Laboratories and equipment builders need a hand-operated shut-off valve for high-vacuum lines. It is a manual right-angle valve: one port lies under the handle and the other at 90° to it. Operators use it to isolate a pump or chamber, a few times a day. They shut it by turning clockwise, sometimes harder than necessary. It is used open or shut, seldom to throttle.

The valve mounts in any position and must stay where it is left. It carries clean air or mildly corrosive gas. No lubricant may reach the gas. Its seals must be replaceable while the body stays in the line. Expected sales are 3,000 a year at a middle price: buyers compare cost, but a leaking valve costs them far more than the valve itself.

| Item | Target or limit |
|---|---|
| Ports | Two KF25 flanges to ISO 2861: Ø40, rim 3 mm, 15° back, recess Ø26.2 × 2.5 mm |
| Port position | At 90°; each face 50 mm from the other port's axis |
| Free bore of each port | At least 20 mm |
| Height from lower port face, fully open | At most 175 mm |
| Reach from handle axis, apart from the side port | At most 35 mm |
| Mass | At most 700 g |
| Shut to fully open | At most 6 turns |
| Torque to seal | At most 1.5 N·m |
| Torque to survive | 4 N·m |
| Pressure | 1.3×10⁻⁸ mbar to 2 bar absolute; 1 bar across the closed seat, either way |
| Leakage, outward and across the seat | At most 2×10⁻⁹ mbar·L/s |
| Temperature | −30 to 150 °C |
| Life | 10,000 open-and-shut cycles |

---

### What the loads are

The seat ring seals on a circle of 26.5 mm, so 1 bar across it gives 552 mm² × 0.1 MPa = 55 N. Squeezing the elastomer may take 5.1 N per millimetre of ring at the stiff end. Over 83 mm that is about 425 N, so the stem must deliver about 480 N.

Misuse is the larger case. With the greased thread chosen below, 4 N·m becomes about 3.1 kN. That force sizes the load path; pressure barely matters. At 1 bar the shell sees only 0.1 × 21 / 1.5 = 1.4 MPa.

### A body of turned pieces, welded

Machining the body from one block would take about 81 × 62 × 80 mm of steel, or 3.2 kg, for a body of about 0.3 kg. A casting risks porosity in a vacuum wall. I choose five pieces of 304: shell, bottom port, side tube, side flange and top flange. All are made from bar or tube, which suits 3,000 a year without large tooling.

The shell is Ø42 with a 1.5 mm wall. The port bores are 22.1 mm. The side tube has a blended foot that is coped to sit on the shell, so the shell itself needs only a milled hole. TIG welds run from inside or right through, so that they trap no gas. The seat, the O-ring recess and the screw threads are cut after welding, because welding pulls the body out of true.

### How far the poppet lifts

The side bore spans heights of 39 to 61 mm, and the seat is at 38 mm. Clearing the bore completely would take 23 mm of lift. The bellows that seals off the stem, scaled from 32 mm, would grow by 17 mm and the knob would rise 8 mm more. The open valve would then stand about 180 mm high, over the limit.

I settle on 15 mm. The poppet then leaves about two thirds of the side bore directly uncovered, and gas reaches the rest through the 2 mm gap round it. This costs conductance.

### A bellows that fits the height

A formed bellows usually moves about a quarter of its length. For 15 mm it needs some 60 mm, which would put the open valve at about 183 mm. An edge-welded bellows works between 31.9 mm shut and 16.9 mm open.

It has 32 folds of 0.1 mm 316L, Ø32 outside and Ø19 inside, so each fold moves 0.47 mm. Its 64 diaphragms add up to 6.4 mm of metal, so it is not solid when open. Its inside breathes room air through a 4 mm hole in the bonnet. Grease, brass and bronze all stay on that side.

### Thread, head and guide

Six turns for 15 mm demand at least 2.5 mm a turn. I use Tr 11 × 3, which takes five turns and, being right-handed, shuts clockwise. A two-start thread with a 6 mm lead would halve the turns, but its lead angle of 11° would let the valve creep. At 3 mm the angle is 5.7°. With friction of 0.1 the thread alone only just holds, but friction under the stem's head raises the holding torque to over 1.5 times the driving torque.

The torque per newton is 4.75 mm × tan(5.7° + 5.9°) + 0.31 mm for the head = 1.29 mm. So 480 N asks 0.62 N·m, and 4 N·m gives 3.1 kN.

The stem rises with the knob. A non-rising stem would save 15 mm of open height but needs its own thrust bearing. The height limit allows the simpler stem, and the knob's height then shows whether the valve is open.

The stem is 17-4PH, aged to H1150. Its narrowest neck is Ø5.5, where 3.1 kN gives 130 MPa. Its Ø9.5 head turns in the T-slot of a phosphor bronze slider, which pushes and lifts the poppet. The slider is 13 mm hexagon bar running in a hexagon inside the brass nut's sleeve. This keeps the stem's drag from twisting the bellows by more than about 0.8° either way, the hexagon's play. When shut, 11.5 mm of it is still inside the sleeve, 10 mm of that past the lead-in.

Closing thrust returns through the nut's collar, the bonnet, four M4 screws, the top flange and the shell to the seat. Each screw takes about 780 N, or 89 MPa on 8.8 mm².

### Two static seals and a metal stop

The seat ring is a 23 × 3.5 O-ring of low-temperature FKM in a dovetail groove 2.7 mm deep. It is squeezed 23%, and then the poppet's metal face lands on the seat, so a hard hand cannot crush the ring. The groove mouth is 3.2 mm, narrower than the cord, which keeps the ring in.

The bonnet ring, of the same rubber, is 39 × 2.5 in a recess 1.9 mm deep, squeezed 24%. Nothing slides through the vacuum wall.

### Making the inner pieces

Bellows plate and poppet are turned from 304 and the bonnet from 6061-T6 aluminium, then drilled or milled. The slider is sawn from stock hexagon, tapped and slotted. The nut is turned and its hexagon broached, so it has a pilot bore and chip room at the end of the cut. The bellows is built from stamped diaphragms welded at their edges.

The knob is phenolic, moulded round a knurled brass insert; 3,000 a year carries one mould. Draft is at least 1° and the underside is cored.

Bought parts are the two O-rings, four M4×16 cap screws and two M5×6 set screws.

### Building it in a clean order

1. Weld side tube and side flange to the open shell, then add bottom port and top flange. Finish-machine, polish and clean.
2. Weld the bellows to poppet and plate. Leak-test and clean this unit while it is empty.
3. Screw the nut into the bonnet. Grease and hook stem and slider together, and turn the stem up through the nut.
4. Screw the poppet's stud into the slider with thread lock, then back to where the screw holes line up, so the bellows is not twisted.
5. Fit both O-rings, lower the insert into the body and tighten the four screws.
6. Fit the knob, whose set screws bear on flats of the stem. Run to both stops and helium-test.

The knob overhangs the bonnet screws, so in service they need an angled key, or the knob off. The insert then lifts out and the body stays in the line.

### Check against the brief

| Target | Verdict |
|---|---|
| KF25 ports | Met: both flanges to the given sizes |
| Port position | Met: 90°, 50 mm each |
| Free bore 20 mm | Met: 22.1 mm in both ports |
| Height 175 mm | Met: 155 mm open, 140 mm shut |
| Reach 35 mm | Met: 31 mm, at the flange stack |
| Mass 700 g | Met by estimate: about 678 g with the aluminium bonnet, where a steel one would make it 790 g; a complete valve must still be weighed |
| 6 turns | Met: 5.1, with the end play of the stem's head |
| Sealing torque 1.5 N·m | To be tested: 0.62 N·m calculated, resting on the ring's stiffness |
| Survive 4 N·m | To be tested: the stem neck calculates well, but the screws' 89 MPa leaves out their tightening, the M4 threads have only 5 mm of flange, and at the open stop the stem's head pulls on 27 mm² of bronze, at up to 115 MPa. First the screws must be worked out with their preload, and in bending the slider's 1.5 mm slot walls and the poppet, only 3.2 mm thick behind its recess and 1.8 mm behind the groove's outer edge; whichever yields must be made thicker |
| Pressure range | To be tested, including 1 bar either way |
| Leakage | To be tested with helium on every valve |
| −30 to 150 °C | To be tested: ordinary FKM, with a TR10 of about −17 °C, stiffens in the cold and is usually good only to about −20 °C. Both O-rings are of a low-temperature FKM with a TR10 of −30 °C or lower, which costs more; 13 °C better, it should reach about −33 °C. Both seals need a leak test at −30 °C, and another after a soak at 150 °C, which FKM normally stands |
| 10,000 cycles | To be tested |
| Stays put, any position | To be tested: calculated to hold when greased |
| No lubricant in the gas | Met: all grease is behind the bellows |
| Mildly corrosive gas | Not shown: it meets only 304, 316L and FKM, but the buyer must name the gases, to be checked above all against the 0.1 mm bellows |
| Seals replaced in the line | Met: four screws free the insert, which carries both rings, and its Ø35 poppet passes the Ø39 bore |
| Middle price | Not costed: the pieces, bellows and welding must be priced at 3,000 a year before release |

All in steel, the three Ø62 discs would weigh about 314 g and the valve about 790 g, so they are the first place to save mass. The bonnet is 21.6 cm³ of their 40 cm³ and never meets the gas, so it is made of aluminium: 21.6 × 5.2 g/cm³ saves about 112 g and leaves about 678 g. Its web is 6 mm thick. Reckoned as a plate resting freely on its rim, it sees 1.54 × 3.1 kN / (6 mm)² = 133 MPa at its bore; a 5 mm web would see 191 MPa, close to the 210 MPa or so at which the alloy yields at 150 °C. Tightening the nut with 15 N·m pulls about 6.4 kN on the M20 thread, or 34 MPa of shear on 190 mm². The bores and the short lift together hold conductance to an estimated 10 L/s. The bellows is the least certain piece: reckoned as flat plates, its diaphragms see an estimated 430 MPa at their inner edge when open. Rippled ones should see less, but only cycling will show the life.

Before release a complete valve must be weighed, and the sealing torque must be worked out again from the measured stiffness of the low-temperature rings, at −30 °C too. At 1.29 mm, 1.5 N·m gives 1,160 N; less the 55 N of pressure, that allows 13 N per millimetre of ring, against the 5.1 N reckoned with.

design.py (build123d, millimetres) builds the pieces and their assembly, and ends with product, the parts list, where each made piece names the folder of its shop programs. Its other words: bodies: what moves as one, the first standing still; joins: how the copies of a body hold; joints: a tree, each at 0 in the pose drawn; holds_by: the pair that keeps a setting, or hand, or load; stops: copies that meet at the end of a range; followers: pushed along until they touch; springs: their two ends; order: each copy with the way it comes from, and how far; show: about six seconds of the product at work; pushed: stays until it is moved on; yearly: how many are made in a year; spec: the ratings, loads, sizes and flows of such a product; lead: screwed in along its way; tolerances: datums, sizes and fits that matter, by piece.

FILE: design.py
"""Manual right-angle vacuum valve, KF25, sealed by an edge-welded bellows."""

from math import radians, tan

from build123d import *


EDGE, BEVEL = 0.3, 1  # small and large break on turned edges
LEAD_IN = 0.5  # chamfer where one piece enters another
SLIP = 0.1  # play of spigots, sockets and the slider's guide

# Both ports: KF25 flange to ISO 2861, on 1 inch tube
KF_D, KF_RIM, KF_TAPER = 40, 3, 15
KF_RECESS_D, KF_RECESS = 26.2, 2.5
TUBE_D, BORE = 25.4, 22.1
SIDE_Z = SIDE_X = 50  # axis and face of the side port: the standard legs of a KF25 angle valve
HUB_D, HUB_L = 29, 12
TUBE_STOP = 3.5  # from the side flange's face to its tube
NECK_R = 1

# Body
SHELL_D, SHELL_Z = 42, 33
SHELL_BORE = 39
CONE_D, CONE_Z, CONE_ANGLE, CONE_R = 29, 26, 40, 3
CONE_TOP = CONE_Z + (SHELL_D - CONE_D) / 2 * tan(radians(CONE_ANGLE))
BLEND_R = 3
SADDLE_D, TOE = 29, 0.3
SEAT_D, SEAT_Z, WELD_STEP = 33, 38, 0.5

# Top flange, bellows plate and bonnet
STACK_D, FLANGE_Z = 62, 75
FLANGE_T, PLATE_T, BONNET_T = 5, 5, 10
PLATE_Z = FLANGE_Z + FLANGE_T
BONNET_Z = PLATE_Z + PLATE_T
SCREWS, SCREW_CIRCLE = 4, 52.5
SCREW_D, SCREW_L, SCREW_HEAD_D, SCREW_KEY = 4, 16, 7, 3
CLEAR_D, CBORE_D, CBORE = 4.5, 7.5, 4.2
VENT_D, VENT_R, VENT_ANGLE = 4, 16, 230
SHELL_SOCKET = 1
SHELL_L = FLANGE_Z + SHELL_SOCKET - SHELL_Z
SPIGOT_D = SHELL_BORE - 2 * SLIP
SPIGOT_L, PLATE_WEB, PLATE_DISH_D = 2.8, 1.5, 36.5
REGISTER_D, REGISTER_L, REGISTER_DEPTH = 45, 1.2, 2.4
HOLLOW_D, HOLLOW = 42.5, 4  # leaves a 6 mm web to carry the closing thrust

# O-rings, FKM
BONNET_RING, BONNET_CORD, GLAND_D, GLAND = 39, 2.5, 45.8, 1.9
SEAT_RING, SEAT_CORD = 23, 3.5
DOVETAIL_W, DOVETAIL, DOVETAIL_ANGLE, MOUTH_W, MOUTH_R = 6, 2.7, 60, 3.2, 0.25
ENTRY_D, ENTRY_R = 6.2, 2
SEAL_R = (SEAT_RING + SEAT_CORD) / 2

# Stem thread: Tr 11 x 3 to ISO 2904
THREAD_D, PITCH, FLANK, TURNS = 11, 3, 15, 11
CREST_GAP, BACKLASH = 0.25, 0.15
PITCH_D, NUT_BORE = THREAD_D - PITCH / 2, THREAD_D - PITCH
STEM_ROOT_D, NUT_ROOT_D = NUT_BORE - 2 * CREST_GAP, THREAD_D + 2 * CREST_GAP
STROKE, LIFT = 15, 3
POPPET_Z = SEAT_Z + LIFT

# Poppet and bellows
POPPET_D, POPPET_T, FACE_RECESS_D = 35, 4.5, 18
STUD_D, STUD_PITCH, STUD_L, STUD_NECK_D, STUD_NECK = 8, 1.25, 12, 6.3, 2  # M8
BELLOWS_D, BELLOWS_BORE, PLY, FOLDS = 32, 19, 0.1, 32
LIP_T, RELIEF = 0.4, 1  # weld lips, and the groove behind each
LIP, RELIEF_D = LIP_T + RELIEF, BELLOWS_D - 2 * RELIEF
POPPET_BACK = POPPET_T + LIP
BELLOWS_Z = POPPET_Z + POPPET_BACK
BELLOWS_L = PLATE_Z - SPIGOT_L - LIP - BELLOWS_Z

# Stem nut: screwed into the bonnet from below; its sleeve guides the slider in a hexagon
NUT_D, NUT_PROUD = 18.5, 3
NUT_L, NUT_MOUTH, NUT_COLLAR_D, NUT_COLLAR_T = 12, 1.5, 23, 2
MOUNT_D, MOUNT_PITCH, MOUNT_NECK = 20, 1, 1.5  # M20 x 1
SLEEVE_D, SLEEVE_L, SLEEVE_BORE, CHIP_ROOM_D, CHIP_ROOM = 17.5, 26.5, 13.3, 15.3, 7
NUT_Z = BONNET_Z + BONNET_T + NUT_PROUD - NUT_L  # floor of the sleeve: the open stop
NUT_SHOULDER = BONNET_Z + HOLLOW - NUT_Z

# Slider: keeps poppet and bellows from turning; the stem's head turns in its T-slot, and pushes and pulls on flat faces
SLIDER_AF, SLIDER_END_D = 13, 12.8  # hexagon bar
GUIDE_AF = SLIDER_AF + SLIP
SLIDER_L = NUT_Z - (STROKE - LIFT) - BELLOWS_Z
TAPPED, TAP_DRILLED, DRILL_POINT = 14, 17.5, 140
SLOT_W, THROAT_W, HOOK_T, END_PLAY = 10, 6, 3.5, 0.2
HEAD_D, HEAD_T, RUNOUT_D, RUNOUT_L = 9.5, 3, 5.5, 1.5 * PITCH
SLOT_H = HEAD_T + END_PLAY
THREAD_Z = HEAD_T + RUNOUT_L
STEM_Z = BELLOWS_Z + SLIDER_L - HOOK_T - HEAD_T

# Knob
HEIGHT, KNOB_H, KNOB_D = 143, 36, 59
KNOB_Z = HEIGHT - KNOB_H
KNOB_HUB_D, RIM_Z, DOME_RISE = 31, 19, 5.5
UNDERSIDE_D, UNDERSIDE, UNDERSIDE_DRAFT = 47, 9, 10
FLUTES, FLUTE_R, FLUTE_DEPTH = 8, 8, 2.5
LOBE_R, RIM_R, CROWN_R, DRAFT = 2.5, 1.8, 0.8, 1
KNOB_ANGLE, FLUTE_ANGLE = -30, 180 / FLUTES
SET_HOLE, SET_Z, SET_ANGLES = 5.3, 7, (FLUTE_ANGLE, FLUTE_ANGLE + 90)
SET_D, SET_L, SET_KEY = 5, 6, 2.5
INSERT_D, INSERT_L, INSERT_BORE, INSERT_DEPTH = 17.5, 23, 7.5, 21
ANCHOR_D, ANCHOR_Z, ANCHOR_W, ANCHOR_HEAD_D = 10, 12, 8, 13
LAND_D, LAND_L = 10, 3  # the thread's crests are turned down under the knob
SHANK_D, SHANK_L, FLAT_W, FLAT_X = 7.45, 13, 6, 3
DRIVER_W, DRIVER_DEPTH = 1.5, 2
SHOULDER = KNOB_Z - STEM_Z
NUT_ANGLE = KNOB_ANGLE + 180 + 360 * (NUT_Z - KNOB_Z) / PITCH  # the nut's ridges lie in the stem's grooves


def rings(part, *places):
    """The circular edges round the axis at each (diameter, height)."""
    return [e for e in part.edges().filter_by(GeomType.CIRCLE) for d, z in places
            if abs(2 * e.radius - d) < 0.01 and (e.arc_center - Vector(0, 0, z)).length < 0.01]


def disc(d, z0, z1):
    """A cylinder on the axis, between two heights."""
    with BuildPart() as boss:
        with BuildSketch(Plane.XY.offset(z0)):
            Circle(d / 2)
        extrude(amount=z1 - z0)
    return boss.part


def drilled(d, mouth, apex):
    """A blind hole on the axis, with the drill's point."""
    cone = d / 2 / tan(radians(DRILL_POINT / 2)) * (1 if mouth > apex else -1)
    with BuildPart() as hole:
        with BuildSketch(Plane.XZ):
            Polygon((0, apex), (d / 2, apex + cone), (d / 2, mouth), (0, mouth), align=None)
        revolve(axis=Axis.Z)
    return hole.part


def set_planes(r, z):
    """A plane across each set screw of the knob, r from the axis and facing outward."""
    return [Plane(Rot(Z=angle) * Pos(r, 0, z) * Plane.YZ.location) for angle in SET_ANGLES]


def kf_back(d):
    """Height of a KF flange's clamping cone at diameter d."""
    return KF_RIM + (KF_D - d) / 2 * tan(radians(KF_TAPER))


def kf_flange(neck_d, length):
    """KF25 flange to ISO 2861 with its neck; the sealing face is at z = 0."""
    with BuildPart() as flange:
        with BuildSketch(Plane.XZ):
            Polygon((BORE / 2, 0), (KF_D / 2, 0), (KF_D / 2, KF_RIM), (neck_d / 2, kf_back(neck_d)),
                    (neck_d / 2, length), (BORE / 2, length), align=None)
        revolve(axis=Axis.Z)
        add(disc(KF_RECESS_D, 0, KF_RECESS), mode=Mode.SUBTRACT)  # takes the centring ring
        fillet(rings(flange, (neck_d, kf_back(neck_d))), NECK_R)
        chamfer(rings(flange, (KF_D, 0), (KF_RECESS_D, 0)), EDGE)
    return flange.part


def groove_width(root_d, backlash):
    """Width of a trapezoidal thread's groove at its root."""
    return PITCH / 2 + backlash - abs(root_d - PITCH_D) * tan(radians(FLANK))


def thread_grooves(root_d, open_d, backlash, length):
    """The turns of a right-hand trapezoidal groove, from below z = 0 to past length."""
    root = groove_width(root_d, backlash) / 2
    mouth = root + abs(open_d - root_d) / 2 * tan(radians(FLANK))
    with BuildPart() as turn:
        with BuildLine():
            Helix(PITCH, PITCH, PITCH_D / 2)
        with BuildSketch(Plane.XZ):
            Polygon((root_d / 2, -root), (open_d / 2, -mouth), (open_d / 2, mouth), (root_d / 2, root), align=None)
        sweep(is_frenet=True)
    return [Pos(Z=k * PITCH) * turn.part for k in range(-1, int(length / PITCH + 1.5))]


def groove_mouth():
    """The opening of the seat ring's groove; a blended widening lets the cutter in and vents both sides of the ring."""
    with BuildSketch() as mouth:
        Circle(SEAL_R + MOUTH_W / 2)
        Circle(SEAL_R - MOUTH_W / 2, mode=Mode.SUBTRACT)
        with Locations((SEAL_R, 0)):
            Circle(ENTRY_D / 2)
        fillet([v for v in mouth.vertices() if abs(v.Y) > 1], ENTRY_R)
    return mouth.face()


def make_bottom_port():
    # A low, sloping step centres the shell and leaves no gap behind the weld's root
    step_r, floor = SHELL_BORE / 2 - SLIP, SHELL_Z + WELD_STEP
    with BuildPart() as port:
        add(kf_flange(TUBE_D, CONE_Z))
        with BuildSketch(Plane.XZ):
            Polygon((0, CONE_Z), (CONE_D / 2, CONE_Z), (SHELL_D / 2, CONE_TOP), (SHELL_D / 2, SHELL_Z),
                    (step_r, SHELL_Z), (step_r - WELD_STEP, floor), (0, floor), align=None)
        revolve(axis=Axis.Z)
        add(disc(SEAT_D, floor, SEAT_Z))  # the seat stands clear of the weld
        add(disc(BORE, CONE_Z, SEAT_Z), mode=Mode.SUBTRACT)
        fillet(rings(port, (TUBE_D, CONE_Z)), NECK_R)
        fillet(rings(port, (SHELL_D, CONE_TOP)), CONE_R)
        chamfer(rings(port, (BORE, SEAT_Z), (SEAT_D, SEAT_Z)), EDGE)
    return port.part


def make_shell():
    with BuildPart() as shell:
        add(disc(SHELL_D, 0, SHELL_L))
        Hole(SHELL_BORE / 2)
        with BuildSketch(Plane.YZ):
            with Locations((0, SIDE_Z - SHELL_Z)):
                Circle(BORE / 2)
        extrude(amount=SHELL_D, mode=Mode.SUBTRACT)
    return shell.part


def make_side_tube():
    length = SIDE_X - TUBE_STOP  # from the shell's axis, which lies along x
    with BuildPart() as tube:
        Cylinder(SHELL_D / 2 + TOE, SHELL_L, rotation=(0, 90, 0))
        add(disc(TUBE_D, 0, length))
        fillet(tube.edges().filter_by(GeomType.BSPLINE), BLEND_R)
        add(disc(SADDLE_D, 0, length), mode=Mode.INTERSECT)
        Cylinder(SHELL_D / 2, SHELL_L, rotation=(0, 90, 0), mode=Mode.SUBTRACT)
        add(disc(BORE, 0, length), mode=Mode.SUBTRACT)
    return tube.part


def make_side_flange():
    socket_d = TUBE_D + 2 * SLIP
    with BuildPart() as flange:
        add(kf_flange(HUB_D, HUB_L))
        add(disc(socket_d, TUBE_STOP, HUB_L), mode=Mode.SUBTRACT)
        chamfer(rings(flange, (HUB_D, HUB_L), (socket_d, HUB_L)), EDGE)
    return flange.part


def make_top_flange():
    socket_d = SHELL_D + 2 * SLIP
    with BuildPart() as flange:
        add(disc(STACK_D, 0, FLANGE_T))
        Hole(SHELL_BORE / 2)
        add(disc(socket_d, 0, SHELL_SOCKET), mode=Mode.SUBTRACT)
        add(disc(GLAND_D, FLANGE_T - GLAND, FLANGE_T), mode=Mode.SUBTRACT)  # cut from the solid after welding, with the bore
        chamfer(rings(flange, (STACK_D, 0)), BEVEL)
        chamfer(rings(flange, (STACK_D, FLANGE_T), (GLAND_D, FLANGE_T), (socket_d, 0)), EDGE / 2)
        with PolarLocations(SCREW_CIRCLE / 2, SCREWS):
            Hole(SCREW_D / 2)  # M4, tapped through
    return flange.part


def make_bellows_plate():
    with BuildPart() as plate:
        add(disc(STACK_D, 0, PLATE_T))
        add(disc(SPIGOT_D, -SPIGOT_L, 0))  # centres it and backs the O-ring
        add(disc(RELIEF_D, -SPIGOT_L - LIP, 0))
        add(disc(BELLOWS_D, -SPIGOT_L - LIP, -SPIGOT_L - RELIEF))  # weld lip
        Hole(BELLOWS_BORE / 2)
        add(disc(REGISTER_D, PLATE_T - REGISTER_DEPTH, PLATE_T), mode=Mode.SUBTRACT)
        add(disc(PLATE_DISH_D, PLATE_WEB - SPIGOT_L, PLATE_T), mode=Mode.SUBTRACT)
        chamfer(rings(plate, (STACK_D, PLATE_T), (REGISTER_D, PLATE_T), (SPIGOT_D, -SPIGOT_L)), EDGE)
        with PolarLocations(SCREW_CIRCLE / 2, SCREWS):
            Hole(CLEAR_D / 2)
    return plate.part


def make_bonnet():
    register_d = REGISTER_D - SLIP
    with BuildPart() as bonnet:
        add(disc(STACK_D, 0, BONNET_T))
        add(disc(register_d, -REGISTER_L, 0))
        add(disc(HOLLOW_D, -REGISTER_L, HOLLOW), mode=Mode.SUBTRACT)
        Hole(MOUNT_D / 2)  # M20 x 1
        chamfer(rings(bonnet, (STACK_D, 0), (STACK_D, BONNET_T), (register_d, -REGISTER_L)), EDGE)
        with Locations((0, 0, BONNET_T)):
            with PolarLocations(SCREW_CIRCLE / 2, SCREWS):
                CounterBoreHole(CLEAR_D / 2, CBORE_D / 2, CBORE)
            with PolarLocations(VENT_R, 1, VENT_ANGLE):
                Hole(VENT_D / 2)  # the inside of the bellows breathes here
    return bonnet.part


def make_stem_nut():
    mount_top = NUT_L - NUT_PROUD
    with BuildPart() as nut:
        add(disc(MOUNT_D, NUT_SHOULDER + MOUNT_NECK, mount_top))
        chamfer(rings(nut, (MOUNT_D, mount_top)), (MOUNT_D - NUT_D) / 2)
        add(disc(NUT_D, NUT_SHOULDER, NUT_L))
        add(disc(NUT_COLLAR_D, NUT_SHOULDER - NUT_COLLAR_T, NUT_SHOULDER))  # takes the closing thrust
        add(disc(SLEEVE_D, -SLEEVE_L, NUT_SHOULDER))  # guides slider and bellows
        with BuildSketch():
            RegularPolygon(GUIDE_AF / 2, 6, major_radius=False)
            Circle(SLEEVE_BORE / 2)  # the broach's pilot leaves a grease channel in each flat
        extrude(amount=-SLEEVE_L, mode=Mode.SUBTRACT)
        add(disc(CHIP_ROOM_D, -CHIP_ROOM, 0), mode=Mode.SUBTRACT)
        with BuildSketch(Plane.XY.offset(-SLEEVE_L)):  # leads the slider in
            Circle(CHIP_ROOM_D / 2)
        extrude(amount=NUT_MOUTH, taper=45, mode=Mode.SUBTRACT)
        Hole(NUT_BORE / 2)
        chamfer(rings(nut, (NUT_D, NUT_L), (SLEEVE_D, -SLEEVE_L)), EDGE)
        chamfer(rings(nut, (NUT_BORE, 0), (NUT_BORE, NUT_L)), NUT_MOUTH)
        for groove in thread_grooves(NUT_ROOT_D, STEM_ROOT_D, 0, NUT_L):
            add(groove, mode=Mode.SUBTRACT)
    return nut.part


def make_stem():
    top = SHOULDER + SHANK_L
    with BuildPart() as stem:
        with BuildSketch(Plane.XZ):
            Polygon((0, THREAD_Z), (RUNOUT_D / 2, THREAD_Z), (THREAD_D / 2, THREAD_Z + (THREAD_D - RUNOUT_D) / 2),
                    (THREAD_D / 2, SHOULDER - LAND_L - LEAD_IN), (LAND_D / 2, SHOULDER - LAND_L),
                    (LAND_D / 2, SHOULDER), (0, SHOULDER), align=None)
        revolve(axis=Axis.Z)
        for groove in thread_grooves(STEM_ROOT_D, NUT_ROOT_D, BACKLASH, TURNS * PITCH):
            add(Pos(Z=SHOULDER - TURNS * PITCH) * groove, mode=Mode.SUBTRACT)
        add(disc(SHANK_D, SHOULDER, top))
        add(disc(RUNOUT_D, HEAD_T, THREAD_Z))
        add(disc(HEAD_D, 0, HEAD_T))  # turns in the slider
        chamfer(rings(stem, (HEAD_D, 0), (HEAD_D, HEAD_T)), EDGE / 2)
        chamfer(rings(stem, (SHANK_D, top)), LEAD_IN)
        with BuildSketch(*set_planes(FLAT_X, SHOULDER + SET_Z)):  # flats for the set screws
            Rectangle(SHANK_D, FLAT_W)
        extrude(amount=SHANK_D, mode=Mode.SUBTRACT)
        with BuildSketch(Plane.XY.offset(top)):  # a screwdriver starts it in the nut
            Rectangle(THREAD_D, DRIVER_W)
        extrude(amount=-DRIVER_DEPTH, mode=Mode.SUBTRACT)
    return stem.part


def make_slider():
    with BuildPart() as slider:
        add(disc(SLIDER_END_D + 4 * BEVEL, 0, SLIDER_L))
        chamfer(slider.edges().filter_by(GeomType.CIRCLE), 2 * BEVEL)
        with BuildSketch():
            RegularPolygon(SLIDER_AF / 2, 6, major_radius=False)
        extrude(amount=SLIDER_L, mode=Mode.INTERSECT)
        add(drilled(STUD_D - STUD_PITCH, 0, TAP_DRILLED), mode=Mode.SUBTRACT)
        add(disc(STUD_D, 0, TAPPED), mode=Mode.SUBTRACT)
        for width, height in (SLOT_W, SLOT_H), (THROAT_W, SLOT_H + HOOK_T):  # T-slot, open to the side that the sleeve shuts
            with BuildSketch(Plane.XY.offset(SLIDER_L - HOOK_T - SLOT_H)):
                with Locations((SLIDER_AF / 2, 0)):
                    SlotCenterToCenter(SLIDER_AF, width)
            extrude(amount=height, mode=Mode.SUBTRACT)
    return slider.part


def make_poppet():
    top = POPPET_BACK + STUD_L
    with BuildPart() as poppet:
        add(disc(POPPET_D, 0, POPPET_T))
        add(disc(RELIEF_D, 0, POPPET_BACK))
        add(disc(BELLOWS_D, POPPET_T + RELIEF, POPPET_BACK))  # weld lip
        add(disc(STUD_NECK_D, POPPET_BACK, top))
        add(disc(STUD_D, POPPET_BACK + STUD_NECK, top))
        add(disc(FACE_RECESS_D, 0, DOVETAIL), mode=Mode.SUBTRACT)
        chamfer(rings(poppet, (STUD_D, top)), (STUD_D - STUD_NECK_D) / 2)
        chamfer(rings(poppet, (POPPET_D, 0)), EDGE)
        extrude(groove_mouth(), DOVETAIL, mode=Mode.SUBTRACT)
        fillet([e for e in poppet.edges().group_by(Axis.Z)[0] if abs((e @ 0).length - SEAL_R) < ENTRY_D / 2 + SLIP], MOUTH_R)
        with BuildSketch(Plane.XZ):  # dovetail: its rounded lips stand closer than the O-ring's cord is thick
            with Locations((SEAL_R, DOVETAIL / 2)):
                Trapezoid(DOVETAIL_W, DOVETAIL, DOVETAIL_ANGLE, rotation=180)
        revolve(axis=Axis.Z, mode=Mode.SUBTRACT)
    return poppet.part


def make_bellows():
    with BuildPart() as bellows:  # the envelope of its diaphragms
        with BuildSketch():
            Circle(BELLOWS_D / 2)
            Circle(BELLOWS_BORE / 2, mode=Mode.SUBTRACT)
        extrude(amount=BELLOWS_L)
    return bellows.part


def insert_outside():
    """The outside of the knob's insert: a knurled boss for the set screws, and a head that anchors it."""
    with BuildPart() as plug:
        add(disc(INSERT_D, 0, ANCHOR_Z))
        add(disc(ANCHOR_D, 0, INSERT_L))
        add(disc(ANCHOR_HEAD_D, ANCHOR_Z + ANCHOR_W, INSERT_L))
        chamfer(rings(plug, (ANCHOR_HEAD_D, INSERT_L)), BEVEL)
    return plug.part


def insert_blank():
    """The insert as it stands in the mould."""
    with BuildPart() as blank:
        add(insert_outside())
        add(drilled(INSERT_BORE, 0, INSERT_DEPTH), mode=Mode.SUBTRACT)
        chamfer(rings(blank, (INSERT_BORE, 0)), EDGE)
    return blank.part


def make_knob_insert():
    with BuildPart() as insert:
        add(insert_blank())
        with BuildSketch(*set_planes(0, SET_Z)):
            Circle(SET_D / 2)  # M5
        extrude(amount=INSERT_D, mode=Mode.SUBTRACT)
    return insert.part


def knob_moulding():
    """The knob's outer form, without the insert's room and the cross holes."""
    dome_r = ((KNOB_D / 2) ** 2 + DOME_RISE ** 2) / (2 * DOME_RISE)
    roof = RIM_Z + UNDERSIDE
    with BuildPart() as knob:
        with BuildSketch(Plane.XY.offset(RIM_Z)) as rim:
            Circle(KNOB_D / 2)
            with PolarLocations(KNOB_D / 2 - FLUTE_DEPTH + FLUTE_R, FLUTES, FLUTE_ANGLE):
                Circle(FLUTE_R, mode=Mode.SUBTRACT)
            fillet(rim.vertices(), LOBE_R)
        extrude(amount=KNOB_H)
        draft(knob.faces().filter_by(GeomType.CYLINDER), Plane.XY.offset(RIM_Z + RIM_R), DRAFT)
        with Locations((0, 0, KNOB_H - dome_r)):
            Sphere(dome_r, rotation=(0, 90, 0), mode=Mode.INTERSECT)
        fillet(knob.faces().filter_by(GeomType.SPHERE).edges(), CROWN_R)
        fillet(knob.faces().sort_by(Axis.Z)[0].edges(), RIM_R)
        with BuildSketch(Plane.XY.offset(RIM_Z)):
            Circle(UNDERSIDE_D / 2)
        extrude(amount=UNDERSIDE, taper=UNDERSIDE_DRAFT, mode=Mode.SUBTRACT)
        Cone(KNOB_HUB_D / 2, KNOB_HUB_D / 2 + roof * tan(radians(DRAFT)), roof, align=(Align.CENTER, Align.CENTER, Align.MIN))
        fillet(knob.edges().filter_by_position(Axis.Z, roof - 0.01, roof + 0.01).filter_by(GeomType.CIRCLE)
               + rings(knob, (KNOB_HUB_D, 0)), RIM_R)
    return knob.part


def make_knob():
    with BuildPart() as knob:
        add(knob_moulding())
        add(insert_outside(), mode=Mode.SUBTRACT)
        with BuildSketch(*set_planes(0, SET_Z)):
            Circle(SET_HOLE / 2)  # lets the set screws through to the insert
        extrude(amount=KNOB_HUB_D, mode=Mode.SUBTRACT)
    return knob.part


def make_bonnet_screw():
    with BuildPart() as screw:
        add(disc(SCREW_HEAD_D, 0, SCREW_D))
        add(disc(SCREW_D, -SCREW_L, 0))
        chamfer(rings(screw, (SCREW_HEAD_D, SCREW_D), (SCREW_D, -SCREW_L)), SCREW_D / 10)
        with BuildSketch(Plane.XY.offset(SCREW_D)):
            RegularPolygon(SCREW_KEY / 2, 6, major_radius=False)
        extrude(amount=-0.55 * SCREW_D, mode=Mode.SUBTRACT)
    return screw.part


def make_set_screw():
    with BuildPart() as screw:
        add(disc(SET_D, -SET_L, 0))
        chamfer(rings(screw, (SET_D, -SET_L)), 0.12 * SET_D)
        with BuildSketch():
            RegularPolygon(SET_KEY / 2, 6, major_radius=False)
        extrude(amount=-SET_KEY, mode=Mode.SUBTRACT)
    return screw.part


def make_o_ring(bore, cord):
    with BuildPart() as ring:  # unsqueezed
        Torus((bore + cord) / 2, cord / 2)
    return ring.part


if __name__ == "__main__":
    screw, set_screw, turned = make_bonnet_screw(), make_set_screw(), Rot(Z=KNOB_ANGLE)
    assembly = Compound(children=[
        Pos(Z=SHELL_Z) * make_shell(),  # Shell-1
        Pos(Z=0) * make_bottom_port(),  # Bottom port-1
        Pos(Z=SIDE_Z) * Rot(Y=90) * make_side_tube(),  # Side tube-1
        Pos(SIDE_X, 0, SIDE_Z) * Rot(Y=-90) * make_side_flange(),  # Side flange-1
        Pos(Z=FLANGE_Z) * make_top_flange(),  # Top flange-1
        Pos(Z=PLATE_Z - GLAND / 2) * make_o_ring(BONNET_RING, BONNET_CORD),  # Bonnet O-ring-1
        Pos(Z=PLATE_Z) * make_bellows_plate(),  # Bellows plate-1
        Pos(Z=BELLOWS_Z) * make_bellows(),  # Bellows-1
        Pos(Z=POPPET_Z) * make_poppet(),  # Poppet-1
        Pos(Z=POPPET_Z + DOVETAIL - SEAT_CORD / 2) * make_o_ring(SEAT_RING, SEAT_CORD),  # Seat O-ring-1
        Pos(Z=BELLOWS_Z) * Rot(Z=NUT_ANGLE) * make_slider(),  # Slider-1
        Pos(Z=STEM_Z) * turned * make_stem(),  # Stem-1
        Pos(Z=NUT_Z) * Rot(Z=NUT_ANGLE) * make_stem_nut(),  # Stem nut-1
        Pos(Z=BONNET_Z) * make_bonnet(),  # Bonnet-1
        *[Pos(Z=BONNET_Z + BONNET_T - CBORE) * place * screw for place in PolarLocations(SCREW_CIRCLE / 2, SCREWS)],  # Bonnet screw
        Pos(Z=KNOB_Z) * turned * make_knob_insert(),  # Knob insert-1
        Pos(Z=KNOB_Z) * turned * make_knob(),  # Knob-1
        *[turned * plane.location * set_screw for plane in set_planes(FLAT_X + SET_L, KNOB_Z + SET_Z)],  # Set screw
    ])


def stainless(folder, finish="stainless steel"):
    return {"folder": folder, "material": "stainless steel 304", "finish": finish}


def threaded(male, d, pitch, z0, z1):
    return {"threads": [{"male": male, "d": d, "pitch": pitch, "from": [0, 0, z0], "to": [0, 0, z1]}]}


UP, DOWN = [0, 0, 1], [0, 0, -1]
SHUT, OPEN = -360 * (LIFT + END_PLAY) / PITCH, 360 * (STROKE - LIFT) / PITCH
GREASE = "PFPE grease with PTFE, -40 to 200 C"  # on the air side only, once the bellows unit is welded and cleaned
BODY = ["Shell-1", "Bottom port-1", "Side tube-1", "Side flange-1", "Top flange-1"]
WETTED = BODY + ["Bellows plate-1", "Bellows-1", "Poppet-1", "Seat O-ring-1", "Bonnet O-ring-1"]

product = {
    "name": "Manual right-angle bellows vacuum valve KF25",
    "yearly": 3000,
    "pieces": {
        "Shell": stainless("shell", "polished stainless steel"),
        "Bottom port": stainless("bottom_port"),
        "Side tube": stainless("side_tube", "polished stainless steel"),
        "Side flange": stainless("side_flange"),
        "Top flange": stainless("top_flange"),
        "Bellows plate": stainless("bellows_plate"),
        "Bonnet": {"folder": "bonnet", "material": "aluminium 6061", "finish": "aluminium"}  # T6; meets only room air
        | threaded(False, MOUNT_D, MOUNT_PITCH, HOLLOW, BONNET_T),
        "Poppet": stainless("poppet") | threaded(True, STUD_D, STUD_PITCH, POPPET_BACK + STUD_L, POPPET_BACK + STUD_NECK),
        "Slider": {"folder": "slider", "material": "phosphor bronze", "finish": "bronze"}
        | threaded(False, STUD_D, STUD_PITCH, 0, TAPPED),
        "Stem": {"folder": "stem", "material": "stainless steel 17-4PH", "finish": "stainless steel"},  # bar as sold, aged to H1150
        "Bellows": {"folder": "bellows", "material": "stainless steel 316L", "finish": "stainless steel"},
        "Stem nut": {"folder": "stem_nut", "material": "brass C360", "finish": "brass"}
        | threaded(True, MOUNT_D, MOUNT_PITCH, NUT_L - NUT_PROUD, NUT_SHOULDER + MOUNT_NECK),
        "Knob insert": {"folder": "knob_insert", "material": "brass C360", "finish": "brass"},
        "Knob": {"folder": "knob", "material": "bakelite", "finish": "black plastic"},
        "Bonnet screw": {"bought": f"ISO4762 M{SCREW_D}x{SCREW_L}", "material": "stainless steel 304", "finish": "stainless steel"},
        "Set screw": {"bought": f"ISO4026 M{SET_D}x{SET_L}", "finish": "blackened steel"},  # set with thread lock
        # Both O-rings: low-temperature grade of FKM, TR10 at -30 C or lower
        "Seat O-ring": {"bought": f"ORING {SEAT_RING}x{SEAT_CORD}", "material": "rubber FKM", "finish": "black rubber"},
        "Bonnet O-ring": {"bought": f"ORING {BONNET_RING}x{BONNET_CORD}", "material": "rubber FKM", "finish": "black rubber"},
    },
    "bodies": {
        "body": BODY,
        "spindle": ["Stem-1", "Knob insert-1", "Knob-1", "Set screw-1", "Set screw-2"],
        "poppet": ["Poppet-1", "Seat O-ring-1", "Slider-1"],
    },
    "joins": [
        ["Side tube-1", "Shell-1", "weld"],  # TIG, inside, round the port's bore
        ["Side flange-1", "Side tube-1", "weld"],  # TIG, inside
        ["Bottom port-1", "Shell-1", "weld"],  # TIG without filler, right through; the seat is turned afterwards
        ["Top flange-1", "Shell-1", "weld"],  # TIG, inside; face, gland and bore are turned afterwards
        ["Bellows-1", "Bellows plate-1", "weld"],
        ["Knob-1", "Knob insert-1", "overmould"],
    ],
    "joints": [
        {"name": "knob", "type": "screw", "on": "body", "moves": "spindle", "at": [0, 0, NUT_Z], "axis": UP,
         "pitch": PITCH, "range": [SHUT, OPEN], "holds_by": ["Stem-1", "Stem nut-1"],  # the thread locks itself
         "lubricant": GREASE},  # thread and both faces of the stem's head
        {"name": "lift", "type": "slide", "on": "body", "moves": "poppet", "at": [0, 0, STEM_Z], "axis": UP,
         "range": [-LIFT, STROKE - LIFT], "lubricant": GREASE},  # the hexagon takes the swivel's drag off the bellows
    ],
    "followers": [{"joint": "lift", "between": ["Slider-1", "Stem-1"], "pushed": True}],
    "stops": [{"joint": "lift", "at": -LIFT, "between": ["Poppet-1", "Bottom port-1"]},
              {"joint": "lift", "at": STROKE - LIFT, "between": ["Slider-1", "Stem nut-1"]}],
    "springs": [{"copy": "Bellows-1", "from": ["poppet", [0, 0, BELLOWS_Z]], "to": ["body", [0, 0, BELLOWS_Z + BELLOWS_L]]}],
    "order": [
        {"put": ["Bottom port-1"]},
        {"group": "branch", "steps": [  # welded while both ends of the shell are open
            {"put": ["Shell-1"]},
            {"put": ["Side tube-1"], "from": [1, 0, 0], "travel": 15},
            {"put": ["Side flange-1"], "from": [1, 0, 0], "travel": 15}]},
        {"put": ["@branch"], "from": UP, "travel": 10},
        {"put": ["Top flange-1"], "from": UP, "travel": 10},
        {"group": "bellows unit", "steps": [  # welded, leak-tested and cleaned with nothing inside
            {"put": ["Poppet-1"]},
            {"put": ["Bellows-1"], "from": UP, "travel": 20},
            {"put": ["Bellows plate-1"], "from": UP, "travel": 10}]},
        {"group": "swivel", "steps": [  # greased
            {"put": ["Slider-1"]},
            {"put": ["Stem-1"], "from": Vector(1, 0, 0).rotate(Axis.Z, NUT_ANGLE), "travel": 20}]},
        {"group": "insert", "steps": [
            {"put": ["Bonnet-1"]},
            {"put": ["Stem nut-1"], "from": DOWN, "travel": 20},  # 15 N m by a key in its hexagon, with thread lock
            # The stem is turned by its slot; the slider doesn't turn with it, and is drawn straight into the hexagon
            {"put": ["@swivel"], "from": DOWN, "travel": 63, "lead": PITCH, "at": [0, 0, 0]},
            # Screwed home with thread lock, then back to where the screw holes line up, so that the bellows is not twisted
            {"put": ["@bellows unit"], "from": DOWN, "travel": 45},
            {"put": ["Bonnet O-ring-1"], "from": DOWN, "travel": 45},
            {"put": ["Seat O-ring-1"], "from": DOWN, "travel": 10}]},
        {"put": ["@insert"], "from": UP, "travel": 50},
        {"put": [f"Bonnet screw-{k + 1}" for k in range(SCREWS)], "from": UP, "travel": 45},
        {"group": "handle", "steps": [
            {"put": ["Knob insert-1"]},
            {"put": ["Knob-1"], "from": UP, "travel": 20}]},  # moulded round the insert, then both are cross-drilled
        {"put": ["@handle"], "from": UP, "travel": 20},
        *[{"put": [f"Set screw-{k + 1}"], "from": Vector(1, 0, 0).rotate(Axis.Z, KNOB_ANGLE + angle), "travel": 35}
          for k, angle in enumerate(SET_ANGLES)],
    ],
    "show": [{"move": {"knob": OPEN}, "seconds": 2.5}, {"move": {"knob": SHUT + 5}, "seconds": 3},
             {"move": {"knob": 0}, "seconds": 0.8}],
    "tolerances": {
        "Bottom port": {"features": [{"at": [SEAL_R, 0, SEAT_Z], "place": 0.1, "ra": 0.8},
                                     {"at": [KF_D / 2 - 3, 0, 0], "place": 0.1, "ra": 0.8}]},
        "Side flange": {"features": [{"at": [KF_D / 2 - 3, 0, 0], "place": 0.1, "ra": 0.8}]},
        "Top flange": {"datums": [[STACK_D / 2 - 1, 0, FLANGE_T]],
                       "features": [{"at": [GLAND_D / 2 - 2, 0, FLANGE_T - GLAND], "place": 0.03, "ra": 0.8}]},
        "Bellows plate": {"features": [{"at": [GLAND_D / 2 - 2, 0, 0], "place": 0.05, "ra": 0.8}]},
        "Poppet": {"datums": [[0, POPPET_D / 2 - 1, 0]], "features": [{"at": [0, SEAL_R, DOVETAIL], "place": 0.02, "ra": 0.8}]},
    },
    "spec": {
        "size": [STACK_D / 2 + SIDE_X, STACK_D, HEIGHT], "grams": 678,
        "mates": [["Bottom port-1", "KF25 flange", [0, 0, 0], DOWN],
                  ["Side flange-1", "KF25 flange", [SIDE_X, 0, SIDE_Z], [1, 0, 0]]],
        "vacuum": WETTED, "wetted": WETTED, "meets": ["air"], "mbar": 1.3e-8, "bar": 1,
        "bake_c": 150, "range_c": [-30, 150], "celsius": [-30, 150],
        "flows": [{"of": "air", "bar": 1, "in": [SIDE_X - 5, 0, SIDE_Z], "out": [0, 0, 5],
                   "open": {"knob": OPEN, "lift": STROKE - LIFT}, "shut": {"knob": SHUT, "lift": -LIFT}, "bore": 22}],
        "work": [{"drive": "knob", "by": "hand", "out": "lift", "travel": STROKE, "newtons": 425}],
        "loads": [{"in": "Shell-1", "bar": 1}, {"joint": "knob", "newton_metres": 4}],
    },
}
